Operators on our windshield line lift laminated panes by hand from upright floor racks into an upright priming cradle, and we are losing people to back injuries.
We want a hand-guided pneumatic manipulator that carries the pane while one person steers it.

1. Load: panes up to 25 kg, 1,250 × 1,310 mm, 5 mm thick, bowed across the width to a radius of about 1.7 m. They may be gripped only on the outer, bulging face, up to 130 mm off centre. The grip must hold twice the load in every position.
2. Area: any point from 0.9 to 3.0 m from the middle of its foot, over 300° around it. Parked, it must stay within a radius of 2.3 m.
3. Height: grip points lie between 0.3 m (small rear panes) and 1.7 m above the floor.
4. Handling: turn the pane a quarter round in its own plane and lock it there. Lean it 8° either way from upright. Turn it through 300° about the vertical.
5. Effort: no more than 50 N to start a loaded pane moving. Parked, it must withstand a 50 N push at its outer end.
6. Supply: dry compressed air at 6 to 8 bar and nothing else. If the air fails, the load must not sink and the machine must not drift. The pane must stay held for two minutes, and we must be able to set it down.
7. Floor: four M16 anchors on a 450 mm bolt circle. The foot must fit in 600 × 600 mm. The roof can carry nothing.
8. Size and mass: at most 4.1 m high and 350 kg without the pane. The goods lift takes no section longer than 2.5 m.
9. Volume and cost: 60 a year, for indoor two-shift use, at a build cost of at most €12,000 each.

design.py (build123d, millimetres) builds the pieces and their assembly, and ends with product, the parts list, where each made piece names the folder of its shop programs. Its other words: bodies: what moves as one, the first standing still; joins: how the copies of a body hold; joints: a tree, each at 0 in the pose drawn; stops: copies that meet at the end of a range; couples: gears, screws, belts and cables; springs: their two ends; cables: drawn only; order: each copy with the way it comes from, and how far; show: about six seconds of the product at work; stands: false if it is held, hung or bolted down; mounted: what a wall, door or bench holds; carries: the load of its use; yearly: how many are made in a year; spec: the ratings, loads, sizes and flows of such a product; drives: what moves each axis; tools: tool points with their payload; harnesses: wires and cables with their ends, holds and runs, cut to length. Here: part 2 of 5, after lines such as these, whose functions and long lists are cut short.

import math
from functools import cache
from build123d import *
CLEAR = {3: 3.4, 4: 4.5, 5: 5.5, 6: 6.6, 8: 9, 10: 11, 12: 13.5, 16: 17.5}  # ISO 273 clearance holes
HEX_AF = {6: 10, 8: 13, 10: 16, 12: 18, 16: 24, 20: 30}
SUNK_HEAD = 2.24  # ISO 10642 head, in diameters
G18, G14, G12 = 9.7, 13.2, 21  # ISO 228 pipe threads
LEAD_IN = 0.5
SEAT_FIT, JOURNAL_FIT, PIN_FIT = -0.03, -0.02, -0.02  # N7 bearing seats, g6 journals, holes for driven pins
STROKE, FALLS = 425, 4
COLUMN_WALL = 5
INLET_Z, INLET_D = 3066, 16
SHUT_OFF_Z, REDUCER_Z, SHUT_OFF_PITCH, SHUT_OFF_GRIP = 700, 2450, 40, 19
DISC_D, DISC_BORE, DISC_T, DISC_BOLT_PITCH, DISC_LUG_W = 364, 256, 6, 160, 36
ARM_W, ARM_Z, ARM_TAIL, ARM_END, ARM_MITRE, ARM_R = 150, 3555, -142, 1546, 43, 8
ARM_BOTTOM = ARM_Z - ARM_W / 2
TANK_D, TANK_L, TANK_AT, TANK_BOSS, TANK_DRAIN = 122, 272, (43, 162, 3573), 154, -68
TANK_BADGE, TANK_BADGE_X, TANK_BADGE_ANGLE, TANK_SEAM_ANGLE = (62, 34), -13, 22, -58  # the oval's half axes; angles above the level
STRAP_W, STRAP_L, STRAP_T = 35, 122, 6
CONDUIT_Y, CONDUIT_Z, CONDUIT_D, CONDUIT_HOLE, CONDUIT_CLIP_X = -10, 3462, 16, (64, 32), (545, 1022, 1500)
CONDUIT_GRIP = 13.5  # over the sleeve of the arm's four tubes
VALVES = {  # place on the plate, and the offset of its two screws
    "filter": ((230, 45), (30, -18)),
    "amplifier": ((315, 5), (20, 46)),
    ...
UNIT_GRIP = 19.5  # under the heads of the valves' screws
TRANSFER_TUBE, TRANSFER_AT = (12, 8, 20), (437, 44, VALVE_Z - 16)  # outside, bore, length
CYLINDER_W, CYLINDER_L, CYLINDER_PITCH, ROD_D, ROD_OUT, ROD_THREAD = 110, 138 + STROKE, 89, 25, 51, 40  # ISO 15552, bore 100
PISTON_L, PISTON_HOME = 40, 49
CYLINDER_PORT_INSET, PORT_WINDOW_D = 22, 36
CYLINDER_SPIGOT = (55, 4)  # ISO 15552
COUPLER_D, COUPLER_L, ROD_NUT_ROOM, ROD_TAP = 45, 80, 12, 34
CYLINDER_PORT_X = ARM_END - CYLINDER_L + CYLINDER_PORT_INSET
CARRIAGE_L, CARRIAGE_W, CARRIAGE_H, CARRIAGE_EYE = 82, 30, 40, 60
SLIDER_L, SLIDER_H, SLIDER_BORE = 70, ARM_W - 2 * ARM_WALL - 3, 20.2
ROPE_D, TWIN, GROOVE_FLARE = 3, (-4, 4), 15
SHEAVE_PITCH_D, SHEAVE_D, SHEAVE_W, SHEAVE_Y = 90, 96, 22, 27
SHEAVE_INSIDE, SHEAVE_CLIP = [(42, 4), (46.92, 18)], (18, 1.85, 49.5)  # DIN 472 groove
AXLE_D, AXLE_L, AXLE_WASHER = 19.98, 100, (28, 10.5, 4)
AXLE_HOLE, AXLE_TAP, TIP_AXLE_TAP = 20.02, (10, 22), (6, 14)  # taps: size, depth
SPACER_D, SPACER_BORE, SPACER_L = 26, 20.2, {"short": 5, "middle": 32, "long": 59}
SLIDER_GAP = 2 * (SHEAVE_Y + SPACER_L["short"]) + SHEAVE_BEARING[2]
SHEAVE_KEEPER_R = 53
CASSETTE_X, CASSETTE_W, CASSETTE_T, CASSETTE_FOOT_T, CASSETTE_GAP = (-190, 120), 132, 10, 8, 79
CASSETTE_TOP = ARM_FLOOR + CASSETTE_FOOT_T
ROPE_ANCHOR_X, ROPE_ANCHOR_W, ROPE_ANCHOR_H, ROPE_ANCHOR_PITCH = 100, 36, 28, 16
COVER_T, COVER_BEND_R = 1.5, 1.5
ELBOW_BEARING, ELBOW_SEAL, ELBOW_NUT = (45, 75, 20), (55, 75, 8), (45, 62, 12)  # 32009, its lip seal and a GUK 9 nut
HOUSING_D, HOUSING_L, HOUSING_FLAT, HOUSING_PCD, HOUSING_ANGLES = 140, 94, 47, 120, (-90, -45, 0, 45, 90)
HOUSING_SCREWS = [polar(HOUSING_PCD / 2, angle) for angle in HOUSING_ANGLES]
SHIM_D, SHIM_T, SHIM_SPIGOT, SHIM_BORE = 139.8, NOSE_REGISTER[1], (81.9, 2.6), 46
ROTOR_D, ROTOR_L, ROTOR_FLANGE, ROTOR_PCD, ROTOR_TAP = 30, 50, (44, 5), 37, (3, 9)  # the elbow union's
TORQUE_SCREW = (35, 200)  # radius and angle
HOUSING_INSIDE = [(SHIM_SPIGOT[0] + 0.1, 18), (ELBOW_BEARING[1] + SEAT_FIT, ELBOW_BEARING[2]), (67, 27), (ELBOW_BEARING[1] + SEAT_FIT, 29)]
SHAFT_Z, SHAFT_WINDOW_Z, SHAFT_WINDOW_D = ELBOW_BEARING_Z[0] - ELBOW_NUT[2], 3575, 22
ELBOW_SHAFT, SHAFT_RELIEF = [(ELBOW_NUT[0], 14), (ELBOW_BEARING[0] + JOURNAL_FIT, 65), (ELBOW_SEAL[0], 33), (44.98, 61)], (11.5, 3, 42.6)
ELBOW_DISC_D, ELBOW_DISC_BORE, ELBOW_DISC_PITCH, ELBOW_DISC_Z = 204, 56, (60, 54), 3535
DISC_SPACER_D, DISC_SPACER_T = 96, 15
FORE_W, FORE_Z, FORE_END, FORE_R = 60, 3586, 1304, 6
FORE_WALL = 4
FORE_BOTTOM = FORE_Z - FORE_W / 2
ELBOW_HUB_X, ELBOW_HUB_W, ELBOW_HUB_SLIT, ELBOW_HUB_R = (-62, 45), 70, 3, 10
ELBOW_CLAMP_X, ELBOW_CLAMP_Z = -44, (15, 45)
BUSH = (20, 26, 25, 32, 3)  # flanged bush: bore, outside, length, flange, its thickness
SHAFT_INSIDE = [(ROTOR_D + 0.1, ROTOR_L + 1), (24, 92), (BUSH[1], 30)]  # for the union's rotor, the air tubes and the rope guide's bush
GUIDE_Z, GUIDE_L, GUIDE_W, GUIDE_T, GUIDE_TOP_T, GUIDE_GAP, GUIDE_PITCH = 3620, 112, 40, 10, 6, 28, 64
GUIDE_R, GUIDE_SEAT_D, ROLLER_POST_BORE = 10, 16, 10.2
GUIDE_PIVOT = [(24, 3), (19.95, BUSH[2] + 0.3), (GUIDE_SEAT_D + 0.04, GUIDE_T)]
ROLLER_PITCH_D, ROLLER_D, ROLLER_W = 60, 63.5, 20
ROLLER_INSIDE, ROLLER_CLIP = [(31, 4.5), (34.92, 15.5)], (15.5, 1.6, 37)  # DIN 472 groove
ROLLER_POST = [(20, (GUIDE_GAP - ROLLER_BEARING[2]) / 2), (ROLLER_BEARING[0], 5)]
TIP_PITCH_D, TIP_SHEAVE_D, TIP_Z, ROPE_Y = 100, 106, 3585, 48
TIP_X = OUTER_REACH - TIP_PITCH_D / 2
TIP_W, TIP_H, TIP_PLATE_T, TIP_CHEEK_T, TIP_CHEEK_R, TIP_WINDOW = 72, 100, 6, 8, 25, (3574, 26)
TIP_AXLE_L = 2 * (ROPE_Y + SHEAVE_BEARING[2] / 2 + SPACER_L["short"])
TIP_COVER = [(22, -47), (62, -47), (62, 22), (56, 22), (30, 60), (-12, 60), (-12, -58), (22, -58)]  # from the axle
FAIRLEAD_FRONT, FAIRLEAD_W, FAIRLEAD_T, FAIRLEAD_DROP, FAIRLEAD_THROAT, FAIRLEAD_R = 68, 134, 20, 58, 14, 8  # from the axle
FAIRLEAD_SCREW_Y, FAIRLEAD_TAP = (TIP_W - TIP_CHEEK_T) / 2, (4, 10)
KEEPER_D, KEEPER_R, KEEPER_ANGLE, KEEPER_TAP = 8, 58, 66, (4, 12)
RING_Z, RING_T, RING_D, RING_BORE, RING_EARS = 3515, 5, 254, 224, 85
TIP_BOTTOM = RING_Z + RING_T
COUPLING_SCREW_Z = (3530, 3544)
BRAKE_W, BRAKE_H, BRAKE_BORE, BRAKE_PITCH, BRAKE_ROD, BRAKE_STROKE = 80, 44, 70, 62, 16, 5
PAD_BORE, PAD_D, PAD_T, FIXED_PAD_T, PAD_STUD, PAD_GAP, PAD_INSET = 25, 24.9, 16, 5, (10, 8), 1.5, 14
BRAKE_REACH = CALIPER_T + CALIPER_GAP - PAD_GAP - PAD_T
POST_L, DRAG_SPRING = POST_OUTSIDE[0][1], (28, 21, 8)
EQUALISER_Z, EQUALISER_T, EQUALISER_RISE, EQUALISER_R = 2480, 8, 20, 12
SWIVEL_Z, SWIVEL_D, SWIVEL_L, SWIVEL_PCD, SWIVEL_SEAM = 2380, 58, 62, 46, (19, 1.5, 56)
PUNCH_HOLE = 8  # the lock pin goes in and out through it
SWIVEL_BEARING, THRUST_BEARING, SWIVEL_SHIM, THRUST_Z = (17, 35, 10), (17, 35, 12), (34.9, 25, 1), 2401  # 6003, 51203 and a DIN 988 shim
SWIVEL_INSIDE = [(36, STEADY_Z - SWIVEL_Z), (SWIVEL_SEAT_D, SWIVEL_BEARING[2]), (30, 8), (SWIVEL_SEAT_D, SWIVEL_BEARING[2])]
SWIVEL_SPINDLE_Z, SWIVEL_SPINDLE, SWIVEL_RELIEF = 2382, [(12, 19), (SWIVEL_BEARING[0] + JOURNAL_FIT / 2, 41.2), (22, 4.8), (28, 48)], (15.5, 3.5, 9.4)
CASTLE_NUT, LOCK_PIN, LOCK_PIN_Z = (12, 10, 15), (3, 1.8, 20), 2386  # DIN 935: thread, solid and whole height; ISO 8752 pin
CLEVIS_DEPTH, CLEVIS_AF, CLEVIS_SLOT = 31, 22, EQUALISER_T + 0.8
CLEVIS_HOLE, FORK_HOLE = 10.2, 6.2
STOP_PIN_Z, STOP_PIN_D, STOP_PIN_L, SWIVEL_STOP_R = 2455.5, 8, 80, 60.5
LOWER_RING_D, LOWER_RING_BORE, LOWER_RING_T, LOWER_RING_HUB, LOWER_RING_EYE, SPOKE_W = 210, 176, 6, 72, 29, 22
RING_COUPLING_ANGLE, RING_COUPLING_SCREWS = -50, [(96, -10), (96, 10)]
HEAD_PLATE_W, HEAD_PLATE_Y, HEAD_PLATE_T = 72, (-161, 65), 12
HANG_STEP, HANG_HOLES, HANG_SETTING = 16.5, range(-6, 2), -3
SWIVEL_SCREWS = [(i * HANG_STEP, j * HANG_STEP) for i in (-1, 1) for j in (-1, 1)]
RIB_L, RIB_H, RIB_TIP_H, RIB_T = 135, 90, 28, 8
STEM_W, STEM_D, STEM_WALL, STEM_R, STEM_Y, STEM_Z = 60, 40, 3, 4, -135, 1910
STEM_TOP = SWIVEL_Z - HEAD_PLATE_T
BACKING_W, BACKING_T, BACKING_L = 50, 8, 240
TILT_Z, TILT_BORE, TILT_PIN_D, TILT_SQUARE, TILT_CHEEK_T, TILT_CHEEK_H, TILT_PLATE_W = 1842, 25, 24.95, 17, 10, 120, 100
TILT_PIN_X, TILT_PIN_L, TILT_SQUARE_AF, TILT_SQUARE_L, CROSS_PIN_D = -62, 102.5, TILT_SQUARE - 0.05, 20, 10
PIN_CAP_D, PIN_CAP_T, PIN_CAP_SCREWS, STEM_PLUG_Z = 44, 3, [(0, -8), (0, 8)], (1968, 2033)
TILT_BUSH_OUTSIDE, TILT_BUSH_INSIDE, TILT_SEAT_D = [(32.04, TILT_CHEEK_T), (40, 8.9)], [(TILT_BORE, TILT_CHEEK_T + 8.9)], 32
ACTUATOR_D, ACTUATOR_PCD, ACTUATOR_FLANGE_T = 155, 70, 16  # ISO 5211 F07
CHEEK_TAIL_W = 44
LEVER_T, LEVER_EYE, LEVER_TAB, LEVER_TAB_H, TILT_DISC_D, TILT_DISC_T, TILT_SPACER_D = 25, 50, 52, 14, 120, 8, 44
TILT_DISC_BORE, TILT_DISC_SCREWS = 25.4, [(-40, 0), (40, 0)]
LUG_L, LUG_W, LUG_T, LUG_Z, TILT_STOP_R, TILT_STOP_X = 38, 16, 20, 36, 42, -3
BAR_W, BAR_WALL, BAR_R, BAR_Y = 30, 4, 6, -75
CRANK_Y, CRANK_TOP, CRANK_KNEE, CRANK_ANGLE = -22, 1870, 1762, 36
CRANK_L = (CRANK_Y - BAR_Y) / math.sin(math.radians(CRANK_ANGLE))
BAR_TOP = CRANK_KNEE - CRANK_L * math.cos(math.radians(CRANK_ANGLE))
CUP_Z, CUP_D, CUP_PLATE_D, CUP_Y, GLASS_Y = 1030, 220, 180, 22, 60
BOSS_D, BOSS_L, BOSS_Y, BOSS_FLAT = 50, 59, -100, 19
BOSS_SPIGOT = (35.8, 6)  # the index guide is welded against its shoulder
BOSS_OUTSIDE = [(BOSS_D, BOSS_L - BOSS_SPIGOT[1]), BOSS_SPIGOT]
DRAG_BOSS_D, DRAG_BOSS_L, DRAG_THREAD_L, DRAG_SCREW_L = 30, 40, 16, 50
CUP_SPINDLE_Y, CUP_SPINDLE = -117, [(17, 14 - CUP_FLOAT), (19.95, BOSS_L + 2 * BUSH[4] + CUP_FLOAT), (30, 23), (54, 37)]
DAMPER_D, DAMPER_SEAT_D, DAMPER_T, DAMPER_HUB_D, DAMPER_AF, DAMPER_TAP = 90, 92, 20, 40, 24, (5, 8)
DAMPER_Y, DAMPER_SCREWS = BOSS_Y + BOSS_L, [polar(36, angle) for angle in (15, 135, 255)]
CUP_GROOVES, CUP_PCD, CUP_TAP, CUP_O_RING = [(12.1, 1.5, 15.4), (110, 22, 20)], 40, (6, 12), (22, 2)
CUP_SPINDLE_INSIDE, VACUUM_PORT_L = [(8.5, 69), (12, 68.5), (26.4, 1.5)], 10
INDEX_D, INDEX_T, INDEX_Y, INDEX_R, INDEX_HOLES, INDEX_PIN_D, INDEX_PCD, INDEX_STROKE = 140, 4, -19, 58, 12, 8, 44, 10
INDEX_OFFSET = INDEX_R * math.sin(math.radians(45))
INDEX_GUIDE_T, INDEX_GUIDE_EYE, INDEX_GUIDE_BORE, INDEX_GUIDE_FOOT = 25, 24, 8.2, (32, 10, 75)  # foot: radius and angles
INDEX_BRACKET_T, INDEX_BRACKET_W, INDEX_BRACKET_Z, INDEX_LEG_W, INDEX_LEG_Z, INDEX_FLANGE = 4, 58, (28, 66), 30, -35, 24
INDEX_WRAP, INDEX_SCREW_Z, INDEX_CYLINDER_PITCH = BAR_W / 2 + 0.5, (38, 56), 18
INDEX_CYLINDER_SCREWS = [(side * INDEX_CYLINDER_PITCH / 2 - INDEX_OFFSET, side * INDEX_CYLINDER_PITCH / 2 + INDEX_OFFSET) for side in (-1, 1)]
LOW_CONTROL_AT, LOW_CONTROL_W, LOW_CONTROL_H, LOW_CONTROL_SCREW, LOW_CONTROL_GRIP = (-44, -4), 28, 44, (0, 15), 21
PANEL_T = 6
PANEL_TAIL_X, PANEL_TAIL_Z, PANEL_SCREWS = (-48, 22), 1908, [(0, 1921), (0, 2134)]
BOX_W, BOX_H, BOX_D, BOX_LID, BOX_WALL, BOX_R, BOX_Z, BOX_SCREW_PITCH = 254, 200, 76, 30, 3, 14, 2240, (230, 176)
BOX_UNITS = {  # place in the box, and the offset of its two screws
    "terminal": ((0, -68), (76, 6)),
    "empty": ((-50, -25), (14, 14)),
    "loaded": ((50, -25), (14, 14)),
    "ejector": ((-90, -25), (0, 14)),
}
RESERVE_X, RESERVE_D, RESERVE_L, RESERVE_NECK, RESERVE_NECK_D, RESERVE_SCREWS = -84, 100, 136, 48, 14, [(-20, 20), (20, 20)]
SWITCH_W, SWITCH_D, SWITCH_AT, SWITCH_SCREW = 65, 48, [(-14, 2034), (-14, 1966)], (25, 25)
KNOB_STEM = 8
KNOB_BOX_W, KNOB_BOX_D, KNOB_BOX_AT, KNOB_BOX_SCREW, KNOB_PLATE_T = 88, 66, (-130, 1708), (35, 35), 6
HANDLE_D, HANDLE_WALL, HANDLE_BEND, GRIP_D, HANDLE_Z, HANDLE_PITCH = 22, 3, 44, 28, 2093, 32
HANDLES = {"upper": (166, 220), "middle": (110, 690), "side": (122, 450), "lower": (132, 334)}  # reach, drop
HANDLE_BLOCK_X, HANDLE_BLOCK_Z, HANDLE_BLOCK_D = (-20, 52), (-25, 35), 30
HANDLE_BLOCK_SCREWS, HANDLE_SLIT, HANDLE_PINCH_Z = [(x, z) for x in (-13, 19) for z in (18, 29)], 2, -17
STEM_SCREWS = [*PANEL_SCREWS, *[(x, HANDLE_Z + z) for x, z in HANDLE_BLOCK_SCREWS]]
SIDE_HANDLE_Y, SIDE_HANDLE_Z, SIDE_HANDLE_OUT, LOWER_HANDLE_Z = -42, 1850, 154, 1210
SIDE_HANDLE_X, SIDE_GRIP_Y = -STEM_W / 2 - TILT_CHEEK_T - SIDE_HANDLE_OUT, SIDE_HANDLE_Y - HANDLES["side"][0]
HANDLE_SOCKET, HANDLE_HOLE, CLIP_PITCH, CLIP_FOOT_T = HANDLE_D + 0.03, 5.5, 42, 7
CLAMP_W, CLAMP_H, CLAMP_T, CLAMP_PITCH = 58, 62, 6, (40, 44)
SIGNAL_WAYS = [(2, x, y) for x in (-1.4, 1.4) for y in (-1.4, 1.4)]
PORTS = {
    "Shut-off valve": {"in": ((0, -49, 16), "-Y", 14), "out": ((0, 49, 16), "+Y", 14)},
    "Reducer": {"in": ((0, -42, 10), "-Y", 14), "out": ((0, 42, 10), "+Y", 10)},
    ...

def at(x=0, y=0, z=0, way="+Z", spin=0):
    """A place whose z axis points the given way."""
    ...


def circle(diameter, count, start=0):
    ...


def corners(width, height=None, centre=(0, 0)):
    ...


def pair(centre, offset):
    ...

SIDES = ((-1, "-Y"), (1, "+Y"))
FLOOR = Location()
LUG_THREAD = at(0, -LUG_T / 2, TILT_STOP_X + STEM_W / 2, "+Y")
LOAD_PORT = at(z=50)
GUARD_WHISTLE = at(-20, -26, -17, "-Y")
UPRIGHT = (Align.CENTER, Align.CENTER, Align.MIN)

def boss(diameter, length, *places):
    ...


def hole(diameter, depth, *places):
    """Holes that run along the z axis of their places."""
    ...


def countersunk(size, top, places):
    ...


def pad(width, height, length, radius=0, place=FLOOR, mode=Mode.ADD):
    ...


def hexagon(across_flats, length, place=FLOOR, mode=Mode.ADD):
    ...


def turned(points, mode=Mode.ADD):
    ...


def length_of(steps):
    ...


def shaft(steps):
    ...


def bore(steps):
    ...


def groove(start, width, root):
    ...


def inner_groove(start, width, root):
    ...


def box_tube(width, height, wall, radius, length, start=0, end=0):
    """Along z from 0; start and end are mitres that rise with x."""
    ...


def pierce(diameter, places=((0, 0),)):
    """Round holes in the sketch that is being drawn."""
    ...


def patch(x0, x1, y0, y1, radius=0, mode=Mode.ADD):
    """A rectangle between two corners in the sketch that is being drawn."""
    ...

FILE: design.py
def make_rope_anchor():
    with BuildPart() as anchor:
        with BuildSketch() as outline:
            patch(-ROPE_ANCHOR_W / 2, ROPE_ANCHOR_W / 2, 0, ROPE_ANCHOR_H)
            fillet(outline.vertices().group_by(Axis.Y)[-1], 5)
            pierce(CLEAR[6], pair((0, ARM_Z - SHEAVE_PITCH_D / 2 - CASSETTE_TOP), (ROPE_ANCHOR_PITCH / 2, 0)))
        extrude(amount=CASSETTE_T)
    return anchor.part


def make_carriage_block():
    """Along z from the face that takes the rod coupler's M20 x 1.5."""
    with BuildPart() as block:
        pad(CARRIAGE_W, CARRIAGE_H, CARRIAGE_L)
        hole(20, ROD_TAP)
        hole(AXLE_HOLE, CARRIAGE_W, at(-CARRIAGE_W / 2, 0, CARRIAGE_EYE, "+X"))
    return block.part


@cache
def make_carriage_slider():
    with BuildPart() as slider:
        pad(SLIDER_L, SLIDER_H, CASSETTE_T, 8)
        hole(SLIDER_BORE, CASSETTE_T)
        hole(CLEAR[4], CASSETTE_T, *pair((0, 0), (0, SHEAVE_KEEPER_R)))
    return slider.part


def grooved_wheel(diameter, pitch_diameter, width, ropes, inside, clip):
    """Round-bottomed rope grooves with flared flanks, and a bearing seat with shoulder and circlip groove."""
    radial, axial = polar(ROPE_D / 2, 90 + GROOVE_FLARE)
    flank = Vector(polar(2 * ROPE_D, GROOVE_FLARE))
    with BuildPart() as wheel:
        shaft([(diameter, width)])
        for shift in ropes:
            with BuildSketch(Plane.XZ.shift_origin((pitch_diameter / 2, 0, width / 2 + shift))):
                with BuildLine():
                    ThreePointArc((radial, axial), (-ROPE_D / 2, 0), (radial, -axial))
                    Polyline((radial, -axial), (radial + flank.X, -axial - flank.Y), (radial + flank.X, axial + flank.Y), (radial, axial))
                make_face()
            revolve(axis=Axis.Z, mode=Mode.SUBTRACT)
        bore(inside)
        inner_groove(*clip)
    return wheel.part


@cache
def make_reeving_sheave():
    return grooved_wheel(SHEAVE_D, SHEAVE_PITCH_D, SHEAVE_W, TWIN, SHEAVE_INSIDE, SHEAVE_CLIP)


@cache
def make_tip_sheave():
    return grooved_wheel(TIP_SHEAVE_D, TIP_PITCH_D, SHEAVE_W, [0], SHEAVE_INSIDE, SHEAVE_CLIP)


@cache
def make_guide_roller():
    return grooved_wheel(ROLLER_D, ROLLER_PITCH_D, ROLLER_W, TWIN, ROLLER_INSIDE, ROLLER_CLIP)


@cache
def make_sheave_axle():
    """Stands proud of cheeks and sliders, so that its end screws tighten on the axle alone."""
    with BuildPart() as axle:
        shaft([(AXLE_D, AXLE_L)])
        hole(*AXLE_TAP, at(), at(z=AXLE_L, way="-Z"))
    return axle.part


@cache
def sleeve(outside, inside, length):
    with BuildPart() as ring:
        boss(outside, length)
        hole(inside, length)
    return ring.part


@cache
def spacer(length):
    with BuildPart() as ring:
        shaft([(SPACER_D, length)])
        bore([(SPACER_BORE, length)])
    return ring.part


def make_short_spacer():
    return spacer(SPACER_L["short"])


def make_middle_spacer():
    return spacer(SPACER_L["middle"])


def make_long_spacer():
    return spacer(SPACER_L["long"])


# ---- Elbow and outer arm
def make_elbow_housing():
    with BuildPart() as housing:
        shaft([(HOUSING_D, HOUSING_L)])
        bore(HOUSING_INSIDE)
        split(bisect_by=Plane.YZ.offset(-HOUSING_FLAT))  # room for the brake cylinder
        hole(10, 26, *HOUSING_SCREWS)
    return housing.part


def make_elbow_shim():
    """Centres and shuts the housing. Its underside is ground to the taper, up to half a degree, that stands the elbow axis
    parallel to the slew axis in each welded arm; it is drawn for a true arm."""
    spigot, top = SHIM_SPIGOT[0], SHIM_T + SHIM_SPIGOT[1]
    with BuildPart() as shim:
        boss(spigot, top)
        chamfer(shim.edges().sort_by(Axis.Z)[-1], LEAD_IN)
        boss(SHIM_D, SHIM_T)
        hole(SHIM_BORE, top)
        hole(CLEAR[10], top, *HOUSING_SCREWS)
        hole(5, top, polar(*TORQUE_SCREW))
    return shim.part


def make_elbow_shaft():
    """M45 x 1.5 for the GUK 9 locknut; the air tubes rise from the union's rotor, leave by the window, and turn with the shaft."""
    with BuildPart() as pivot:
        shaft(ELBOW_SHAFT)
        groove(*SHAFT_RELIEF)
        bore(SHAFT_INSIDE)
        hole(SHAFT_WINDOW_D, FORE_W, at(z=SHAFT_WINDOW_Z - SHAFT_Z, way="+X"))
        hole(*ROTOR_TAP, *circle(ROTOR_PCD, 3))
    return pivot.part


def make_elbow_brake_disc():
    with BuildPart() as disc:
        boss(ELBOW_DISC_D, DISC_T)
        hole(ELBOW_DISC_BORE, DISC_T)
        countersunk(6, DISC_T, corners(*ELBOW_DISC_PITCH))
    return disc.part


def make_disc_spacer():
    """Sets the disc so low that the outer arm passes over the caliper."""
    with BuildPart() as block:
        boss(DISC_SPACER_D, DISC_SPACER_T)
        hole(ELBOW_DISC_BORE, DISC_SPACER_T)
        hole(CLEAR[6], DISC_SPACER_T, *corners(*ELBOW_DISC_PITCH))
    return block.part


def make_elbow_hub():
    with BuildPart() as hub:
        with BuildSketch() as outline:
            patch(*ELBOW_HUB_X, -ELBOW_HUB_W / 2, ELBOW_HUB_W / 2)
            fillet(outline.vertices().group_by(Axis.X)[0], ELBOW_HUB_R)
            pierce(ELBOW_BEARING[0])
            patch(ELBOW_HUB_X[0], 0, -ELBOW_HUB_SLIT / 2, ELBOW_HUB_SLIT / 2, mode=Mode.SUBTRACT)
        extrude(amount=FORE_W)
        hole(SHAFT_WINDOW_D, FORE_W, at(z=SHAFT_WINDOW_Z - FORE_BOTTOM, way="+X"))
        hole(CLEAR[10], ELBOW_HUB_W, *[at(ELBOW_CLAMP_X, 0, z, "-Y") for z in ELBOW_CLAMP_Z])
        hole(10, ELBOW_HUB_W, *[at(ELBOW_CLAMP_X, 0, z, "+Y") for z in ELBOW_CLAMP_Z])
        hole(6, 14, *corners(*ELBOW_DISC_PITCH))
    return hub.part


def make_outer_arm_tube():
    with BuildPart() as tube:
        box_tube(FORE_W, FORE_W, FORE_WALL, FORE_R, FORE_END - ELBOW_HUB_X[1])
    return tube.part


def make_guide_base():
    with BuildPart() as base:
        pad(GUIDE_W, GUIDE_L, GUIDE_T, GUIDE_R)
        hole(GUIDE_SEAT_D, GUIDE_T)
        hole(10, GUIDE_T, *pair((0, 0), (0, GUIDE_PITCH / 2)))
    return base.part


def make_guide_top():
    with BuildPart() as top:
        pad(GUIDE_W, GUIDE_L, GUIDE_TOP_T, GUIDE_R)
        hole(CLEAR[10], GUIDE_TOP_T, *pair((0, 0), (0, GUIDE_PITCH / 2)))
    return top.part


def make_guide_pivot():
    with BuildPart() as pivot:
        shaft(GUIDE_PIVOT)
    return pivot.part


@cache
def make_roller_post():
    with BuildPart() as post:
        shaft(ROLLER_POST)
        hole(ROLLER_POST_BORE, length_of(ROLLER_POST))
    return post.part


def make_tip_plate():
    with BuildPart() as plate:
        with BuildSketch():
            patch(-TIP_W / 2, TIP_W / 2, 0, TIP_H)
            pierce(TIP_WINDOW[1], [(0, TIP_WINDOW[0] - TIP_BOTTOM)])
            pierce(CLEAR[5], [(0, z - TIP_BOTTOM) for z in COUPLING_SCREW_Z])
        extrude(amount=TIP_PLATE_T)
    return plate.part


@cache
def make_tip_cheek():
    """Origin on the axle."""
    with BuildPart() as cheek:
        with BuildSketch() as outline:
            patch(FORE_END + TIP_PLATE_T - TIP_X, TIP_CHEEK_R, TIP_BOTTOM - TIP_Z, TIP_BOTTOM + TIP_H - TIP_Z)
            fillet(outline.vertices().group_by(Axis.X)[-1].sort_by(Axis.Y)[-1], TIP_CHEEK_R)
            pierce(AXLE_HOLE)
        extrude(amount=TIP_CHEEK_T)
        hole(4, TIP_CHEEK_R, at(z=TIP_CHEEK_T / 2, way="+X"))
        hole(*FAIRLEAD_TAP, at(TIP_CHEEK_R, -FAIRLEAD_DROP, TIP_CHEEK_T / 2, "-X"))
    return cheek.part


def make_tip_axle():
    with BuildPart() as axle:
        shaft([(AXLE_D, TIP_AXLE_L)])
        hole(*TIP_AXLE_TAP, at(), at(z=TIP_AXLE_L, way="-Z"))
    return axle.part


def make_tip_cover():
    """A channel that guards both tip sheaves. Origin on the axle."""
    front, half = TIP_COVER[1][0], TIP_AXLE_L / 2
    with BuildPart() as cover:
        with BuildSketch():
            patch(-front, front, -half - COVER_T, half + COVER_T, COVER_BEND_R + COVER_T)
            patch(-2 * front, front - COVER_T, -half, half, COVER_BEND_R, Mode.SUBTRACT)
        extrude(amount=TIP_H, both=True)
        with BuildSketch(Plane.XZ):
            Polygon(*TIP_COVER, align=None)
            pierce(CLEAR[6])
            pierce(CLEAR[4], [polar(KEEPER_R, KEEPER_ANGLE)])
        extrude(amount=TIP_AXLE_L, both=True, mode=Mode.INTERSECT)
    return cover.part


def fairlead_outline():
    with BuildSketch() as outline:
        patch(TIP_CHEEK_R, FAIRLEAD_FRONT, -FAIRLEAD_W / 2, FAIRLEAD_W / 2)
        for y in (-ROPE_Y, ROPE_Y):
            SlotCenterPoint((0, y), (TIP_PITCH_D / 2, y), FAIRLEAD_THROAT, mode=Mode.SUBTRACT)
    return outline.sketch


def make_rope_fairlead():
    """Origin under the axle. A rope that is pulled off plumb runs on a rounded throat, clear of the cover."""
    with BuildPart() as fairlead:
        extrude(fairlead_outline(), FAIRLEAD_T)
        level = fairlead.edges().filter_by(Plane.XY)
        fillet([edge for edge in level if abs(abs(edge.center().Y) - ROPE_Y) < FAIRLEAD_THROAT / 2 + 1], FAIRLEAD_R)
        hole(CLEAR[FAIRLEAD_TAP[0]], FAIRLEAD_FRONT, *[at(0, side * FAIRLEAD_SCREW_Y, FAIRLEAD_T / 2, "+X") for side in (-1, 1)])
    return fairlead.part


@cache
def keeper(length):
    """Lies 1 mm off the sheaves' rims, so that a slack rope stays in its groove."""
    with BuildPart() as rod:
        shaft([(KEEPER_D, length)])
        hole(*KEEPER_TAP, at(), at(z=length, way="-Z"))
    return rod.part


def make_rope_keeper():
    return keeper(TIP_AXLE_L)


def make_carriage_keeper():
    return keeper(SLIDER_GAP)


def make_cassette_keeper():
    return keeper(CASSETTE_GAP)


def make_upper_hose_ring():
    with BuildPart() as ring:
        with BuildSketch() as outline:
            patch(-RING_EARS, 0, -RING_D / 2, RING_D / 2)
            fillet(outline.vertices().group_by(Axis.X)[0], RING_T)
            Circle(RING_D / 2)
            pierce(RING_BORE)
        extrude(amount=RING_T)
    return ring.part


# ---- Swivel
def make_equaliser():
    eyes = [(side * ROPE_Y, EQUALISER_RISE) for side in (-1, 1)]
    with BuildPart() as beam:
        with BuildSketch():
            for x, y in eyes:
                SlotCenterPoint((x / 2, y / 2), (x, y), 2 * EQUALISER_R)
            Circle(EQUALISER_R + 2)
            pierce(CLEVIS_HOLE)
            pierce(FORK_HOLE, eyes)
        extrude(amount=EQUALISER_T)
    return beam.part


def make_swivel_spindle():
    """The nut is drawn tight on the journal's shoulder, which leaves the bearings 0.2 of float, and then pinned."""
    top = length_of(SWIVEL_SPINDLE)
    head = SWIVEL_SPINDLE[-1][0]
    with BuildPart() as spindle:
        shaft(SWIVEL_SPINDLE)
        groove(*SWIVEL_RELIEF)
        pad(CLEVIS_SLOT, 2 * head, CLEVIS_DEPTH, place=at(z=top, way="-Z"), mode=Mode.SUBTRACT)
        for side in (-1, 1):
            pad(head, head, CLEVIS_DEPTH, place=at(side * (CLEVIS_AF + head) / 2, 0, top, "-Z"), mode=Mode.SUBTRACT)
        hole(CLEVIS_HOLE, head, at(-head / 2, 0, EQUALISER_Z - SWIVEL_SPINDLE_Z, "+X"))
        hole(STOP_PIN_D + PIN_FIT, head, at(-head / 2, 0, STOP_PIN_Z - SWIVEL_SPINDLE_Z, "+X"))
        hole(LOCK_PIN[0], head, at(-head / 2, 0, LOCK_PIN_Z - SWIVEL_SPINDLE_Z, "+X"))
    return spindle.part


def make_swivel_housing():
    with BuildPart() as housing:
        shaft([(SWIVEL_D, SWIVEL_L)])
        bore(SWIVEL_INSIDE)
        groove(*SWIVEL_SEAM)
        hole(6, 16, *SWIVEL_SCREWS)
        hole(PUNCH_HOLE, SWIVEL_D, *[at(z=LOCK_PIN_Z - SWIVEL_Z, way=way) for _, way in SIDES])
        hole(5, 12, *[at(x, y, SWIVEL_L, "-Z") for x, y in circle(SWIVEL_PCD, 4, 45)])
    return housing.part


def make_lower_hose_ring():
    with BuildPart() as ring:
        with BuildSketch():
            Circle(LOWER_RING_D / 2)
            pierce(LOWER_RING_BORE)
            Circle(LOWER_RING_HUB / 2)
            with PolarLocations(LOWER_RING_BORE / 4, 3, 180):
                Rectangle(LOWER_RING_BORE / 2 + 4, SPOKE_W)
            pierce(LOWER_RING_EYE)
            pierce(CLEAR[5], circle(SWIVEL_PCD, 4, 45))
            pierce(CLEAR[8], [(-SWIVEL_STOP_R, 0)])
            pierce(5, [Vector(p).rotate(Axis.Z, RING_COUPLING_ANGLE) for p in RING_COUPLING_SCREWS])
        extrude(amount=LOWER_RING_T)
    return ring.part


# ---- Tool stem
def make_head_plate():
    with BuildPart() as plate:
        with BuildSketch():
            patch(-HEAD_PLATE_W / 2, HEAD_PLATE_W / 2, *HEAD_PLATE_Y, 8)
            pierce(CLEAR[6], [(side * HANG_STEP, k * HANG_STEP) for side in (-1, 1) for k in HANG_HOLES])
        extrude(amount=HEAD_PLATE_T)
    return plate.part


def make_head_rib():
    with BuildPart() as rib:
        with BuildSketch():
            Polygon((0, 0), (0, -RIB_H), (RIB_L, -RIB_TIP_H), (RIB_L, 0), align=None)
        extrude(amount=RIB_T)
    return rib.part


def make_stem_tube():
    with BuildPart() as stem:
        box_tube(STEM_W, STEM_D, STEM_WALL, STEM_R, STEM_TOP - STEM_Z)
        hole(CLEAR[6], STEM_D, *[at(x, 0, z - STEM_Z, "-Y") for x, z in STEM_SCREWS])
        hole(4, STEM_W, *[at(z=z - STEM_Z, way="+X") for z in STEM_PLUG_Z])
    return stem.part


def make_stem_backing_bar():
    """Welded into the stem's open end; it has the threads for panel and handle block."""
    with BuildPart() as bar:
        pad(BACKING_W, BACKING_T, BACKING_L)
        hole(6, BACKING_T, *[at(x, BACKING_T / 2, z - STEM_Z, "-Y") for x, z in STEM_SCREWS])
    return bar.part


def make_actuator_cheek():
    """Origin on the tilt axis; the side handle is welded to its tail."""
    half = TILT_PLATE_W / 2
    rise, tail = SIDE_HANDLE_Z - TILT_Z, CHEEK_TAIL_W / 2
    with BuildPart() as cheek:
        with BuildSketch():
            patch(-half, half, -half, half, 4)
            patch(-STEM_D / 2, STEM_D / 2, 0, TILT_CHEEK_H, 4)
            patch(0, SIDE_HANDLE_Y - STEM_Y + tail, rise - tail, rise + tail, 12)
            pierce(TILT_SEAT_D)
            pierce(CLEAR[8], circle(ACTUATOR_PCD, 4, 45))
        extrude(amount=TILT_CHEEK_T)
    return cheek.part

def make_outer_cheek():
    with BuildPart() as cheek:
        with BuildSketch():
            Circle(LEVER_EYE / 2)
            patch(STEM_R - STEM_D / 2, STEM_D / 2 - STEM_R, 0, TILT_CHEEK_H, 4)
            pierce(TILT_SEAT_D)
        extrude(amount=TILT_CHEEK_T)
    return cheek.part


@cache
def make_stop_lug():
    with BuildPart() as lug:
        pad(LUG_W, LUG_T, LUG_L)
        hole(8, LUG_T, LUG_THREAD)
    return lug.part


def make_tool_panel():
    """Carries the control box, the handle block and both selector boxes. Origin behind the control box's middle."""
    with BuildPart() as panel:
        with BuildSketch():
            RectangleRounded(BOX_W - 24, BOX_H - 24, 8)
            patch(*PANEL_TAIL_X, PANEL_TAIL_Z - BOX_Z, 0, 4)
            patch(*HANDLE_BLOCK_X, HANDLE_Z + HANDLE_BLOCK_Z[0] - BOX_Z, 0, 4)
            pierce(CLEAR[6], [(x, z - BOX_Z) for x, z in STEM_SCREWS])
            pierce(5, [screw for unit in BOX_UNITS.values() for screw in pair(*unit)])
            pierce(4, [(x, z - BOX_Z) for place in SWITCH_AT for x, z in pair(place, SWITCH_SCREW)])
            pierce(CLEAR[5], [(RESERVE_X + x, y) for x, y in RESERVE_SCREWS])
            pierce(RESERVE_NECK_D + 1, [(RESERVE_X, RESERVE_NECK)])
        extrude(amount=PANEL_T)
    return panel.part


def make_handle_block():
    """Each reamed socket is slit, and a pinch screw draws it shut on its handle; a key screw clocks the handle and keeps it in."""
    sockets, (bottom, top), middle = (0, HANDLE_PITCH), HANDLE_BLOCK_Z, HANDLE_BLOCK_D / 2
    with BuildPart() as block:
        with BuildSketch():
            patch(*HANDLE_BLOCK_X, bottom, top)
            pierce(HANDLE_SOCKET, [(x, 0) for x in sockets])
            pierce(CLEAR[6], HANDLE_BLOCK_SCREWS)
            for x in sockets:
                patch(x - HANDLE_SLIT / 2, x + HANDLE_SLIT / 2, bottom, 0, mode=Mode.SUBTRACT)
        extrude(amount=HANDLE_BLOCK_D)
        hole(CLEAR[8], HANDLE_PITCH, *[at(x, HANDLE_PINCH_Z, middle, way) for x, way in zip(sockets, ("-X", "+X"))])
        hole(8, HANDLE_PITCH, at(0, HANDLE_PINCH_Z, middle, "+X"))
        hole(5, top, *[at(x, 0, middle, "+Y") for x in sockets])
        hole(CLEAR[5], 10, *[at(x, top, middle, "-Y") for x in sockets])
    return block.part


def handle(reach, drop, cross_screw=False):
    """Runs along x, then bends down."""
    with BuildPart() as tube:
        with BuildLine(Plane.XZ):
            FilletPolyline((0, 0), (reach, 0), (reach, -drop), radius=HANDLE_BEND)
        with BuildSketch(Plane.YZ):
            Circle(HANDLE_D / 2)
            pierce(HANDLE_D - 2 * HANDLE_WALL)
        sweep()
        if cross_screw:
            hole(HANDLE_HOLE, 2 * HANDLE_D, at(HANDLE_BLOCK_D / 2, 0, -HANDLE_D))
    return tube.part


def make_upper_handle():
    return handle(*HANDLES["upper"], cross_screw=True)


def make_middle_handle():
    return handle(*HANDLES["middle"], cross_screw=True)


def make_side_handle():
    """Comes along y from the cheek, round the actuator, and hangs out of the tilting glass's way."""
    reach, drop = HANDLES["side"]
    with BuildPart() as tube:
        with BuildLine():
            FilletPolyline((0, SIDE_HANDLE_OUT, 0), (0, 0, 0), (reach / 2, 0, 0), radius=HANDLE_BEND)
            FilletPolyline((reach / 2, 0, 0), (reach, 0, 0), (reach, 0, -drop), radius=HANDLE_BEND)
        with BuildSketch(Plane.XZ.offset(-SIDE_HANDLE_OUT)):
            Circle(HANDLE_D / 2)
            pierce(HANDLE_D - 2 * HANDLE_WALL)
        sweep()
    return tube.part


def make_lower_handle():
    return handle(*HANDLES["lower"])


def make_knob_box_plate():
    """Origin behind the knob box; its ear is clipped to the side handle."""
    half = KNOB_BOX_W / 2
    ear = SIDE_HANDLE_X - KNOB_BOX_AT[0]
    with BuildPart() as plate:
        with BuildSketch():
            patch(-half, half, -half, half, 6)
            patch(ear - CLIP_PITCH / 2 - 8, 0, -15, 15, 4)
            pierce(4, pair((0, 0), KNOB_BOX_SCREW))
            pierce(5, pair((ear, 0), (CLIP_PITCH / 2, 0)))
        extrude(amount=KNOB_PLATE_T)
    return plate.part


def clamp_plate(screw_hole):
    with BuildPart() as plate:
        pad(CLAMP_W, CLAMP_H, CLAMP_T, 6)
        hole(screw_hole, CLAMP_T, *corners(*CLAMP_PITCH))
    return plate.part


def make_handle_plate():
    return clamp_plate(CLEAR[6])


def make_handle_back_plate():
    return clamp_plate(6)


# ---- Tilt and cup bar
def make_tilt_pin():
    """Its square end fits the actuator, ISO 5211."""
    with BuildPart() as pin:
        shaft([(TILT_PIN_D, TILT_PIN_L)])
        with BuildSketch():
            Circle(TILT_PIN_D)
            Rectangle(TILT_SQUARE_AF, TILT_SQUARE_AF, mode=Mode.SUBTRACT)
        extrude(amount=TILT_SQUARE_L, mode=Mode.SUBTRACT)
        hole(CROSS_PIN_D + PIN_FIT, 2 * TILT_PIN_D, at(0, -TILT_PIN_D, -TILT_PIN_X, "+Y"))
        hole(4, 12, *[at(x, y, TILT_PIN_L, "-Z") for x, y in PIN_CAP_SCREWS])
    return pin.part


def make_tilt_pin_cap():
    with BuildPart() as cap:
        boss(PIN_CAP_D, PIN_CAP_T)
        hole(CLEAR[4], PIN_CAP_T, *PIN_CAP_SCREWS)
    return cap.part


@cache
def make_tilt_bush():
    with BuildPart() as bush:
        shaft(TILT_BUSH_OUTSIDE)
        bore(TILT_BUSH_INSIDE)
    return bush.part


def make_tilt_lever():
    """Origin on the tilt axis: the arm carries the cup bar, the tab runs between the stop screws."""
    with BuildPart() as lever:
        with BuildSketch():
            Circle(LEVER_EYE / 2)
            patch(0, CRANK_Y - BAR_W / 2 - STEM_Y, -BAR_W / 2, BAR_W / 2)
            patch(-LEVER_TAB, 0, -LEVER_TAB_H / 2, LEVER_TAB_H / 2, 2)
        extrude(amount=LEVER_T)
        with Locations((0, 0, LEVER_T)):
            CounterSinkHole(TILT_BORE / 2, TILT_BORE / 2 + LEAD_IN, counter_sink_angle=90)
        hole(CROSS_PIN_D + PIN_FIT, 2 * LEVER_EYE, at(0, -LEVER_EYE, LEVER_T / 2, "+Y"))
        hole(6, LEVER_T, *TILT_DISC_SCREWS)
    return lever.part


def make_tilt_disc():
    """Guards the stop screws."""
    with BuildPart() as disc:
        boss(TILT_DISC_D, TILT_DISC_T)
        hole(TILT_DISC_BORE, TILT_DISC_T)
        hole(CLEAR[6], TILT_DISC_T, *TILT_DISC_SCREWS)
    return disc.part


def make_tilt_spacer():
    return sleeve(TILT_SPACER_D, TILT_DISC_BORE, TILT_DISC_T)


def make_crank_tube():
    with BuildPart() as tube:
        box_tube(BAR_W, BAR_W, BAR_WALL, BAR_R, CRANK_TOP - CRANK_KNEE, start=-CRANK_ANGLE / 2)
    return tube.part


def make_slant_tube():
    with BuildPart() as tube:
        box_tube(BAR_W, BAR_W, BAR_WALL, BAR_R, CRANK_L, start=CRANK_ANGLE / 2, end=CRANK_ANGLE / 2)
    return tube.part


def make_drop_bar():
    with BuildPart() as tube:
        box_tube(BAR_W, BAR_W, BAR_WALL, BAR_R, BAR_TOP - CUP_Z - BOSS_FLAT, end=-CRANK_ANGLE / 2)
        hole(4, BAR_W, *[at(z=z - BOSS_FLAT, way="-X") for z in INDEX_SCREW_Z])
    return tube.part


def make_spindle_boss():
    """One flat takes the bar, the other the drag boss."""
    with BuildPart() as hub:
        shaft(BOSS_OUTSIDE)
        bore([(BUSH[1], BOSS_L)])
        split(bisect_by=Plane.XZ.offset(-BOSS_FLAT))
        split(bisect_by=Plane.YZ.offset(-BOSS_FLAT))
        hole(CLEAR[8], BOSS_D, at(z=BOSS_L / 2, way="-X"))
    return hub.part


def make_drag_boss():
    with BuildPart() as stub:
        shaft([(DRAG_BOSS_D, DRAG_BOSS_L)])
        hole(8, DRAG_BOSS_L)
        hole(CLEAR[8], DRAG_BOSS_L - DRAG_THREAD_L)
    return stub.part


def make_index_guide():
    """Welded on the spindle boss; it carries the damper, and its eye takes the side load off the index cylinder. Origin on the cup's axis."""
    eye, (foot, first, last) = Vector(INDEX_OFFSET, INDEX_OFFSET), INDEX_GUIDE_FOOT
    with BuildPart() as guide:
        with BuildSketch():
            Polygon((0, 0), polar(foot, first), *[eye + polar(INDEX_GUIDE_EYE / 2, angle) for angle in (-45, 135)], polar(foot, last), align=None)
            with Locations(eye):
                Circle(INDEX_GUIDE_EYE / 2)
            Circle(foot)
            for x, y in DAMPER_SCREWS:
                SlotCenterPoint((x / 2, y / 2), (x, y), 3 * DAMPER_TAP[0])
            pierce(BOSS_SPIGOT[0] + 0.2)
            pierce(INDEX_GUIDE_BORE, [eye])
            pierce(CLEAR[DAMPER_TAP[0]], DAMPER_SCREWS)
        extrude(amount=INDEX_GUIDE_T)
        hole(DAMPER_SEAT_D, INDEX_GUIDE_T, at(z=BOSS_SPIGOT[1]))
    return guide.part


def make_index_spindle():
    """M17 x 1 for the KMK 3 locknut and G1/8 for the vacuum in front; behind, two flats for the damper, one flange for the index disc and one for the cup."""
    neck = CUP_GROOVES[1][0]
    with BuildPart() as spindle:
        shaft(CUP_SPINDLE)
        for sizes in CUP_GROOVES:
            groove(*sizes)
        for side in (-1, 1):
            pad(DAMPER_AF, DAMPER_AF, DAMPER_T, place=at(side * DAMPER_AF, 0, DAMPER_Y - CUP_SPINDLE_Y), mode=Mode.SUBTRACT)
        bore(CUP_SPINDLE_INSIDE)
        hole(G18, VACUUM_PORT_L)
        hole(5, neck, *circle(INDEX_PCD, 4))
        hole(CLEAR[6], neck, *[at(x, y, neck) for x, y in circle(CUP_PCD, 4, 45)])
    return spindle.part


def make_index_disc():
    with BuildPart() as disc:
        with BuildSketch():
            Circle(INDEX_D / 2)
            pierce(CUP_SPINDLE[2][0] + 0.3)
            pierce(INDEX_PIN_D + 0.6, circle(2 * INDEX_R, INDEX_HOLES, 45))
        extrude(amount=INDEX_T)
        countersunk(5, INDEX_T, circle(INDEX_PCD, 4))
    return disc.part


def make_index_bracket():
    """Lies on the bar's front with the cup's axis as origin, and wraps round its side."""
    t = INDEX_BRACKET_T
    with BuildPart() as bracket:
        with BuildSketch(Plane.XZ.offset(-INDEX_BRACKET_Z[1])):
            with BuildLine():
                FilletPolyline((-INDEX_BRACKET_W, 0), (INDEX_WRAP, 0), (INDEX_WRAP, -INDEX_FLANGE), radius=BAR_R)
                offset(amount=t, side=Side.LEFT)
            make_face()
        extrude(amount=INDEX_BRACKET_Z[1] - INDEX_BRACKET_Z[0])
        with BuildSketch():
            patch(-INDEX_BRACKET_W, INDEX_LEG_W - INDEX_BRACKET_W, INDEX_LEG_Z, INDEX_BRACKET_Z[1])
        extrude(amount=t)
        hole(CLEAR[4], t, *[(0, z) for z in INDEX_SCREW_Z], *INDEX_CYLINDER_SCREWS)
        hole(4, t, *pair(LOW_CONTROL_AT, LOW_CONTROL_SCREW))
    return bracket.part


# ---- Standard parts
DOWN = at(way="-Z")


@cache
def make_cap_screw(size, length):
    head, key = {3: (5.5, 2.5), 4: (7, 3), 5: (8.5, 4), 6: (10, 5), 8: (13, 6), 10: (16, 8), 12: (18, 10)}[size]
    with BuildPart() as screw:
        boss(head, size)
        boss(size, length, DOWN)
        hexagon(key, size, at(z=size / 2), Mode.SUBTRACT)
    return screw.part


@cache
def make_button_screw(size, length):
    head, key = {4: (7.6, 2.5), 5: (9.5, 3), 6: (10.5, 4)}[size]
    with BuildPart() as screw:
        turned([(0, 0), (head / 2, 0), (0.45 * head, 0.22 * size), (0.25 * head, 0.55 * size), (0, 0.55 * size)])
        boss(size, length, DOWN)
        hexagon(key, size, at(z=0.2 * size), Mode.SUBTRACT)
    return screw.part


@cache
def make_sunk_screw(size, length):
    rim = SUNK_HEAD * size / 2
    with BuildPart() as screw:
        turned([(0, 0), (rim, 0), (size / 2, size / 2 - rim), (size / 2, -length), (0, -length)])
        hexagon({5: 3, 6: 4, 8: 5}[size], 0.4 * size, DOWN, Mode.SUBTRACT)
    return screw.part


def make_set_screw(size, length):
    with BuildPart() as screw:
        boss(size, length, DOWN)
        hexagon(size / 2, size / 2, DOWN, Mode.SUBTRACT)
    return screw.part


@cache
def make_bolt(size, length):
    with BuildPart() as bolt:
        hexagon(HEX_AF[size], {6: 4, 8: 5.3, 10: 6.4, 12: 7.5, 16: 10}[size])
        boss(size, length, DOWN)
    return bolt.part


@cache
def make_nut(size, thin=False, locking=False):
    flats, height = HEX_AF[size], size / 2 if thin else {6: 5.2, 8: 6.8, 10: 8.4, 12: 10.8, 16: 14.8}[size]
    with BuildPart() as nut:
        hexagon(flats, height)
        if locking:
            with Locations((0, 0, height)):
                Cone(0.47 * flats, 0.4 * flats, 0.3 * size, align=UPRIGHT)
        hole(size, 2 * size)
    return nut.part


@cache
def make_flat_nut(size, flats, height):
    with BuildPart() as nut:
        hexagon(flats, height)
        hole(size, height)
    return nut.part


def make_castle_nut():
    size, solid, height = CASTLE_NUT
    with BuildPart() as nut:
        hexagon(HEX_AF[size], solid)
        boss(HEX_AF[size] - 1, height)
        hole(size, height)
        for angle in (0, 60, 120):
            pad(2 * size, LOCK_PIN[0] + 0.5, height, place=at(z=solid, spin=angle), mode=Mode.SUBTRACT)
    return nut.part


@cache
def make_drag_spring():
    outside, inside, height = DRAG_SPRING
    turns, strip = 7, 0.7
    rise = (height - strip) / turns
    with BuildPart() as spring:
        boss(outside, strip, *[at(z=k * rise) for k in range(turns + 1)])
        for k in range(turns):
            with Locations((0, 0, k * rise)), PolarLocations((outside + inside) / 4, 3, 60 * k):
                Box(3, 4, rise, align=UPRIGHT)
        hole(inside, height)
    return spring.part


def make_o_ring(inside, cord):
    with BuildPart() as ring:
        Torus((inside + cord) / 2, cord / 2)
    return ring.part


def make_washer(size):
    return sleeve(*{4: (9, 4.3, 0.8), 12: (24, 13, 2.5), 16: (30, 17, 3)}[size])


@cache
def make_inner_ring(bearing):
    inside, outside, width = bearing
    land = inside + 0.32 * (outside - inside)
    with BuildPart() as ring:
        boss(land, width)
        groove(width / 3 - 0.1, width / 3 + 0.2, land - 2.2)
        hole(inside, width)
    return ring.part


@cache
def make_outer_ring(bearing):
    inside, outside, width = bearing
    section = 0.32 * (outside - inside)
    with BuildPart() as ring:
        boss(outside, width)
        hole(inside + section - 2, width)
        hole(inside + section + 0.1, width / 3, at(), at(z=width, way="-Z"))
        hole(outside - section, 0.3, at(), at(z=width, way="-Z"))
    return ring.part


def raceway(bearing, z):
    """Radius of a tapered bearing's cone, from its back face."""
    inside, outside, width = bearing
    return inside / 2 + (outside - inside) * (0.24 - 0.14 * z / width)


@cache
def make_cone(bearing):
    inside, _, width = bearing
    with BuildPart() as cone:
        turned([(inside / 2, 0), (raceway(bearing, 0), 0), (raceway(bearing, width), width), (inside / 2, width)])
    return cone.part


@cache
def make_cup(bearing):
    _, outside, width = bearing
    with BuildPart() as cup:
        turned([(raceway(bearing, 2) + 0.05, 2), (outside / 2, 2), (outside / 2, width), (raceway(bearing, width) + 0.05, width)])
    return cup.part


def make_thrust_race(on_shaft):
    inside, outside, height = THRUST_BEARING
    return sleeve(outside - on_shaft, inside + 2 * (not on_shaft), height / 2)


def make_lip_seal(sizes):
    inside, outside, width = sizes
    with BuildPart() as seal:
        turned([(inside / 2, 0), (outside / 2, 0), (outside / 2, width), (outside / 2 - 3, width), (outside / 2 - 3, 3), (inside / 2 + 3, 3), (inside / 2 + 3, 7), (inside / 2, 7)])
    return seal.part


def make_locknut(thread, outside, height):
    with BuildPart() as nut:
        shaft([(outside, height)])
        hole(thread, height)
        with PolarLocations(outside / 2, 4):
            Box(outside / 11, outside / 10, height, align=UPRIGHT, mode=Mode.SUBTRACT)
    return nut.part


@cache
def make_circlip(outside, inside, thickness):
    with BuildPart() as clip:
        boss(outside, thickness)
        hole(inside, thickness)
        pad(outside, outside / 6, thickness, place=at(outside / 2), mode=Mode.SUBTRACT)
    return clip.part


@cache
def make_flanged_bush():
    inside, outside, length, flange, thickness = BUSH
    with BuildPart() as bush:
        boss(flange, thickness)
        boss(outside, length - thickness, DOWN)
        hole(inside, length, at(z=thickness, way="-Z"))
    return bush.part


def make_dowel(diameter, length):
    with BuildPart() as pin:
        shaft([(diameter, length)])
    return pin.part


# ---- Bought units
def mouth_of(unit, name):
    mouth, way, *_ = PORTS[unit][name]
    return at(*mouth, way)


def sockets(unit):
    """The push-in fittings of a unit."""
    for mouth, way, tube, *ways in PORTS[unit].values():
        boss(tube + 5, 16, at(*mouth, way) * DOWN)
        for diameter, x, y in ways:
            hole(diameter, 8, at(*mouth, way) * at(x, y, way="-Z"))


def fixing(offset, place=FLOOR, grip=UNIT_GRIP, size=5):
    """Two counterbored holes that run from the unit's seat the way that place points."""
    for x, y in pair((0, 0), offset):
        hole(CLEAR[size], grip, Pos(x, y) * place)
        hole(2 * size, 100, Pos(x, y) * place * Pos(0, 0, grip))


def make_shut_off_valve():
    with BuildPart() as valve:
        pad(34, 70, 32, 4)
        boss(22, 48)
        sockets("Shut-off valve")
        fixing((0, SHUT_OFF_PITCH / 2), grip=SHUT_OFF_GRIP)
    return valve.part


def make_reducer():
    with BuildPart() as reducer:
        pad(24, 56, 20, 4)
        sockets("Reducer")
        fixing((0, SHUT_OFF_PITCH / 2), grip=SHUT_OFF_GRIP)
    return reducer.part


@cache
def make_blanking_plug():
    with BuildPart() as plug:
        shaft([(9, 4)])
        for diameter, x, y in SIGNAL_WAYS:
            boss(diameter + 0.04, 7, at(x, y, way="-Z"))
    return plug.part


def make_grommet():
    with BuildPart() as grommet:
        boss(INLET_D + 4, 2)
        boss(INLET_D, COLUMN_WALL + 1, DOWN)
        hole(10.5, 20, at(z=-10))
    return grommet.part


def make_union_rotor():
    with BuildPart() as rotor:
        boss(G12, 12)
        hexagon(27, 10, DOWN)
        boss(16, 40, DOWN)
        boss(28, 8, at(z=-28))
        hole(9, 60, at(z=-45))
    return rotor.part


def make_rotary_union():
    with BuildPart() as union:
        boss(42, 49, at(z=-60))
        sockets("Rotary union")
        hole(16.1, 40.1, DOWN)
        hole(28.1, 8.1, at(z=-28.05))
        hole(8, 80, DOWN)
    return union.part


@cache
def make_elbow_fitting(unit="Elbow fitting"):
    with BuildPart() as fitting:
        boss(G14, 8, DOWN)
        hexagon(17, 5)
        height = PORTS[unit]["tube"][0][2]
        boss(16, height + 8)
        boss(14, 14, at(z=height, way="+X"))
        sockets(unit)
        hole(7, height + 12, at(z=-8))
        hole(6, 30, at(z=height, way="+X"))
    return fitting.part


def make_reservoir():
    """Along x, on a welded foot; G1/4 sockets in both ends and for the drain."""
    r, half, dish, wall = TANK_D / 2, TANK_L / 2, 22, 2
    foot = ARM_BOTTOM - TANK_AT[2]
    with BuildPart() as badge:  # the welded-on rating plate
        with BuildSketch(Plane(Rot(TANK_BADGE_ANGLE, 0, 0) * at(TANK_BADGE_X, way="+Y"))):
            Ellipse(*TANK_BADGE)
        extrude(amount=TANK_D)
        Cylinder(r + 1, TANK_L, rotation=(0, 90, 0), mode=Mode.INTERSECT)
        Cylinder(r - 1, TANK_L, rotation=(0, 90, 0), mode=Mode.SUBTRACT)
    with BuildPart() as tank:
        pad(STRAP_W, 80, 60, place=at(z=foot))
        pad(STRAP_W, 72, 60, place=at(z=foot + 8), mode=Mode.SUBTRACT)
        boss(22, TANK_BOSS, at(way="+X"), at(way="-X"))
        boss(22, r + 10, at(TANK_DRAIN, way="-Z"))
        for skin, mode in ((0, Mode.ADD), (wall, Mode.SUBTRACT)):
            with BuildSketch():
                Rectangle(2 * (half - dish), 2 * (r - skin))
                with GridLocations(2 * (half - dish), 0, 2, 1):
                    Ellipse(dish - skin, r - skin)
                split(bisect_by=Plane.XZ)
            revolve(axis=Axis.X, mode=mode)
        with Locations(at(half - dish - 8, way="+X"), at(dish + 8 - half, way="+X")):
            Torus(r - 0.4, 1.4)  # weld seams
        boss(2.4, 2 * (half - dish - 12), at(dish + 12 - half, *polar(r - 0.4, TANK_SEAM_ANGLE), "+X"))
        add(badge.part)
        hole(G14, TANK_BOSS, at(way="+X"), at(way="-X"), at(TANK_DRAIN, way="-Z"))
        hole(8, 8, at(z=foot))
    return tank.part


def make_check_valve():
    with BuildPart() as valve:
        boss(G14, 8, DOWN)
        boss(15, 24)
        boss(14, 16, at(z=16, way="+X"))
        hexagon(18, 34, at(14, 0, 16, "+X"))
        hole(G14, 10, at(48, 0, 16, "-X"))
    return valve.part


def make_drain_valve():
    with BuildPart() as valve:
        boss(G14, 8, DOWN)
        boss(15, 24)
        boss(12, 30, at(z=16, way="+X"))
        hexagon(15, 24, at(26, 0, 16, "+X"))
        pad(8, 20, 14, 2, at(36, 0, 16, "+Y"))
        hole(G18, 8, at(50, 0, 16, "-X"))
    return valve.part


def make_silencer(thread, diameter, length):
    with BuildPart() as silencer:
        boss(diameter, length)
        fillet(silencer.edges().sort_by(Axis.Z)[-1], diameter / 4)
        boss(thread, 6, DOWN)
    return silencer.part


@cache
def make_whistle():
    with BuildPart() as whistle:
        shaft([(14, 30)])
        boss(G18, 6, DOWN)
        pad(14, 14, 4, place=at(9, 0, 18), mode=Mode.SUBTRACT)
    return whistle.part


def dial_face(diameter, place, reading):
    """Eleven engraved ticks over 270 degrees, and the pointer at a share of the scale."""
    with Locations(place):
        with PolarLocations(diameter / 2 - 4, 11, -45, 270, endpoint=True):
            Box(4, 0.8, 0.6, mode=Mode.SUBTRACT)
        with PolarLocations(diameter / 10, 1, 225 - 270 * reading):
            Box(0.4 * diameter, 1.4, 0.8, align=UPRIGHT)
    boss(4, 1, place)


def make_filter_regulator():
    with BuildPart() as unit:
        with BuildSketch() as outline:
            Rectangle(80, 80)
            chamfer(outline.vertices(), 6)
        extrude(amount=-48)
        boss(40, 66, at(12, 2, 0, "-Z"))
        hole(34, 2, at(12, 2, -66))
        dial_face(34, at(12, 2, -64, "-Z"), 0.6)
        sockets("Filter regulator")
        hole(G14, 10, at(-8, 40, -16, "-Y"))
        hole(G18, 8, at(-26, 0, -48))
        fixing(VALVES["filter"][1], DOWN)
    return unit.part


def make_amplifier():
    with BuildPart() as unit:
        pad(56, 110, UNIT_GRIP, 6, DOWN)
        turned([(0, -UNIT_GRIP), (34, -UNIT_GRIP), (34, -50), (39, -50), (39, -60), (20, -74), (16, -90), (0, -90)])
        boss(KNOB_STEM, KNOB_STEM, at(z=-90, way="-Z"))
        boss(16, 92, at(z=-40, way="+Y"))
        boss(18, 22, at(0, 84, -40, "+X"))
        hole(G14, 8, at(22, 84, -40, "-X"))
        sockets("Amplifier")
        fixing(VALVES["amplifier"][1], DOWN)
    return unit.part


def make_knob(diameter, length):
    with BuildPart() as knob:
        boss(diameter, length)
        fillet(knob.edges().sort_by(Axis.Z)[-1], diameter / 7)
        hole(KNOB_STEM, KNOB_STEM)
    return knob.part


def make_air_failure_valve():
    with BuildPart() as unit:
        pad(80, 52, 34, 3, DOWN)
        sockets("Air failure valve")
        hole(G18, 8, GUARD_WHISTLE * DOWN)
        fixing(VALVES["guard"][1], DOWN)
    return unit.part


def make_brake_valve():
    with BuildPart() as unit:
        pad(70, 50, 40, 3, DOWN)
        pad(22, 22, 26, 2, at(0, 24, -28, "+Y"))
        sockets("Brake valve")
        hole(*TRANSFER_TUBE[::2], VALVE["brake"].inverse() * TRANSFER)
        fixing(VALVES["brake"][1], DOWN)
    return unit.part


def make_manifold():
    with BuildPart() as unit:
        pad(30, 88, 34, 2, DOWN)
        sockets("Manifold")
        hole(*TRANSFER_TUBE[::2], VALVE["manifold"].inverse() * TRANSFER)
        hole(G14, 10, at(0, 44, -20, "-Y"))
        fixing(VALVES["manifold"][1], DOWN)
    return unit.part


def make_lift_cylinder():
    """Along z from its rear face; the head's port faces +x."""
    port = ARM_END - CYLINDER_PORT_X
    with BuildPart() as cylinder:
        for z in (0, CYLINDER_L - 44):
            pad(CYLINDER_W, CYLINDER_W, 44, 10, at(z=z))
        boss(106, CYLINDER_L)
        boss(10, CYLINDER_L, *corners(CYLINDER_PITCH))
        boss(CYLINDER_SPIGOT[0], CYLINDER_L + 38)
        boss(*CYLINDER_SPIGOT, DOWN)
        hole(100, STROKE + PISTON_L, at(z=PISTON_HOME))
        hole(ROD_D + 0.1, 100, at(z=CYLINDER_L - 60))
        hole(10, 18, *corners(CYLINDER_PITCH))
        hole(G12, 16, at(CYLINDER_W / 2, 0, port, "-X"), at(CYLINDER_W / 2, 0, CYLINDER_PORT_INSET, "-X"))
        hole(8, port - CYLINDER_PORT_INSET, at(42, 0, CYLINDER_PORT_INSET))
    return cylinder.part


def make_piston_rod():
    """Along z, with the origin on the shoulder behind its thread."""
    length = CYLINDER_L + ROD_OUT - PISTON_HOME
    with BuildPart() as rod:
        boss(ROD_D, length, DOWN)
        boss(99.9, PISTON_L, at(z=-length))
        boss(20, ROD_THREAD)
    return rod.part


def make_rod_coupler():
    """Its stud swivels 4 degrees and shifts 1 mm in the body; both are drawn as one."""
    with BuildPart() as coupler:
        hexagon(HEX_AF[20], COUPLER_L)
        boss(COUPLER_D, 36, at(z=ROD_TAP))
        boss(20, COUPLER_L + ROD_THREAD)
        hole(20, ROD_TAP)
    return coupler.part


def make_blocking_valve():
    """Its load port is open to the cylinder, and takes the bleed valve."""
    with BuildPart() as valve:
        boss(G12, 12, DOWN)
        boss(26, 22)
        pad(32, 32, 20, 4, at(z=22))
        hexagon(22, LOAD_PORT.position.Z)
        sockets("Blocking valve")
        hole(G18, 8, LOAD_PORT * DOWN)
        hole(3, 70, LOAD_PORT * DOWN)
    return valve.part


def make_bleed_valve():
    """A spring shuts it; pilot air or the pin on its top opens it."""
    with BuildPart() as valve:
        boss(G18, 6, DOWN)
        hexagon(17, 5)
        boss(20, 18, at(z=5))
        boss(6, 26)
        sockets("Bleed valve")
        hole(3, 6, at(-10, 0, 9, "+X"))
    return valve.part


@cache
def make_brake_cylinder():
    """Disc springs behind the piston drive the rod out of the face z = BRAKE_H; air draws it back."""
    with BuildPart() as cylinder:
        pad(BRAKE_W, BRAKE_W, BRAKE_H, 8)
        hole(BRAKE_BORE, 12 + BRAKE_STROKE, at(z=20))
        hole(BRAKE_ROD + 0.1, BRAKE_H, at(z=20))
        hole(CLEAR[6], BRAKE_H, *corners(BRAKE_PITCH))
        hole(11, 8, *corners(BRAKE_PITCH))
        sockets("Brake cylinder")
    return cylinder.part


@cache
def make_brake_piston():
    with BuildPart() as piston:
        boss(BRAKE_BORE - 0.1, 12, at(z=20))
        boss(BRAKE_ROD, BRAKE_H + BRAKE_REACH - 20, at(z=20))
        hole(PAD_STUD[0], 12, at(z=BRAKE_H + BRAKE_REACH, way="-Z"))
    return piston.part


@cache
def make_stud_pad(diameter, height, screw):
    with BuildPart() as block:
        shaft([(diameter, height)])
        boss(*screw, DOWN)
    return block.part


@cache
def make_conduit_clip():
    rise = ARM_BOTTOM - CONDUIT_Z
    with BuildPart() as clip:
        pad(16, 34, 6, 2, at(0, -5))
        pad(16, CONDUIT_D + 6, rise + CONDUIT_D / 2 + 3, 2)
        hole(CONDUIT_GRIP, 20, at(-10, 0, rise, "+X"))
        hole(CLEAR[4], 6, (0, -CONDUIT_D))
    return clip.part
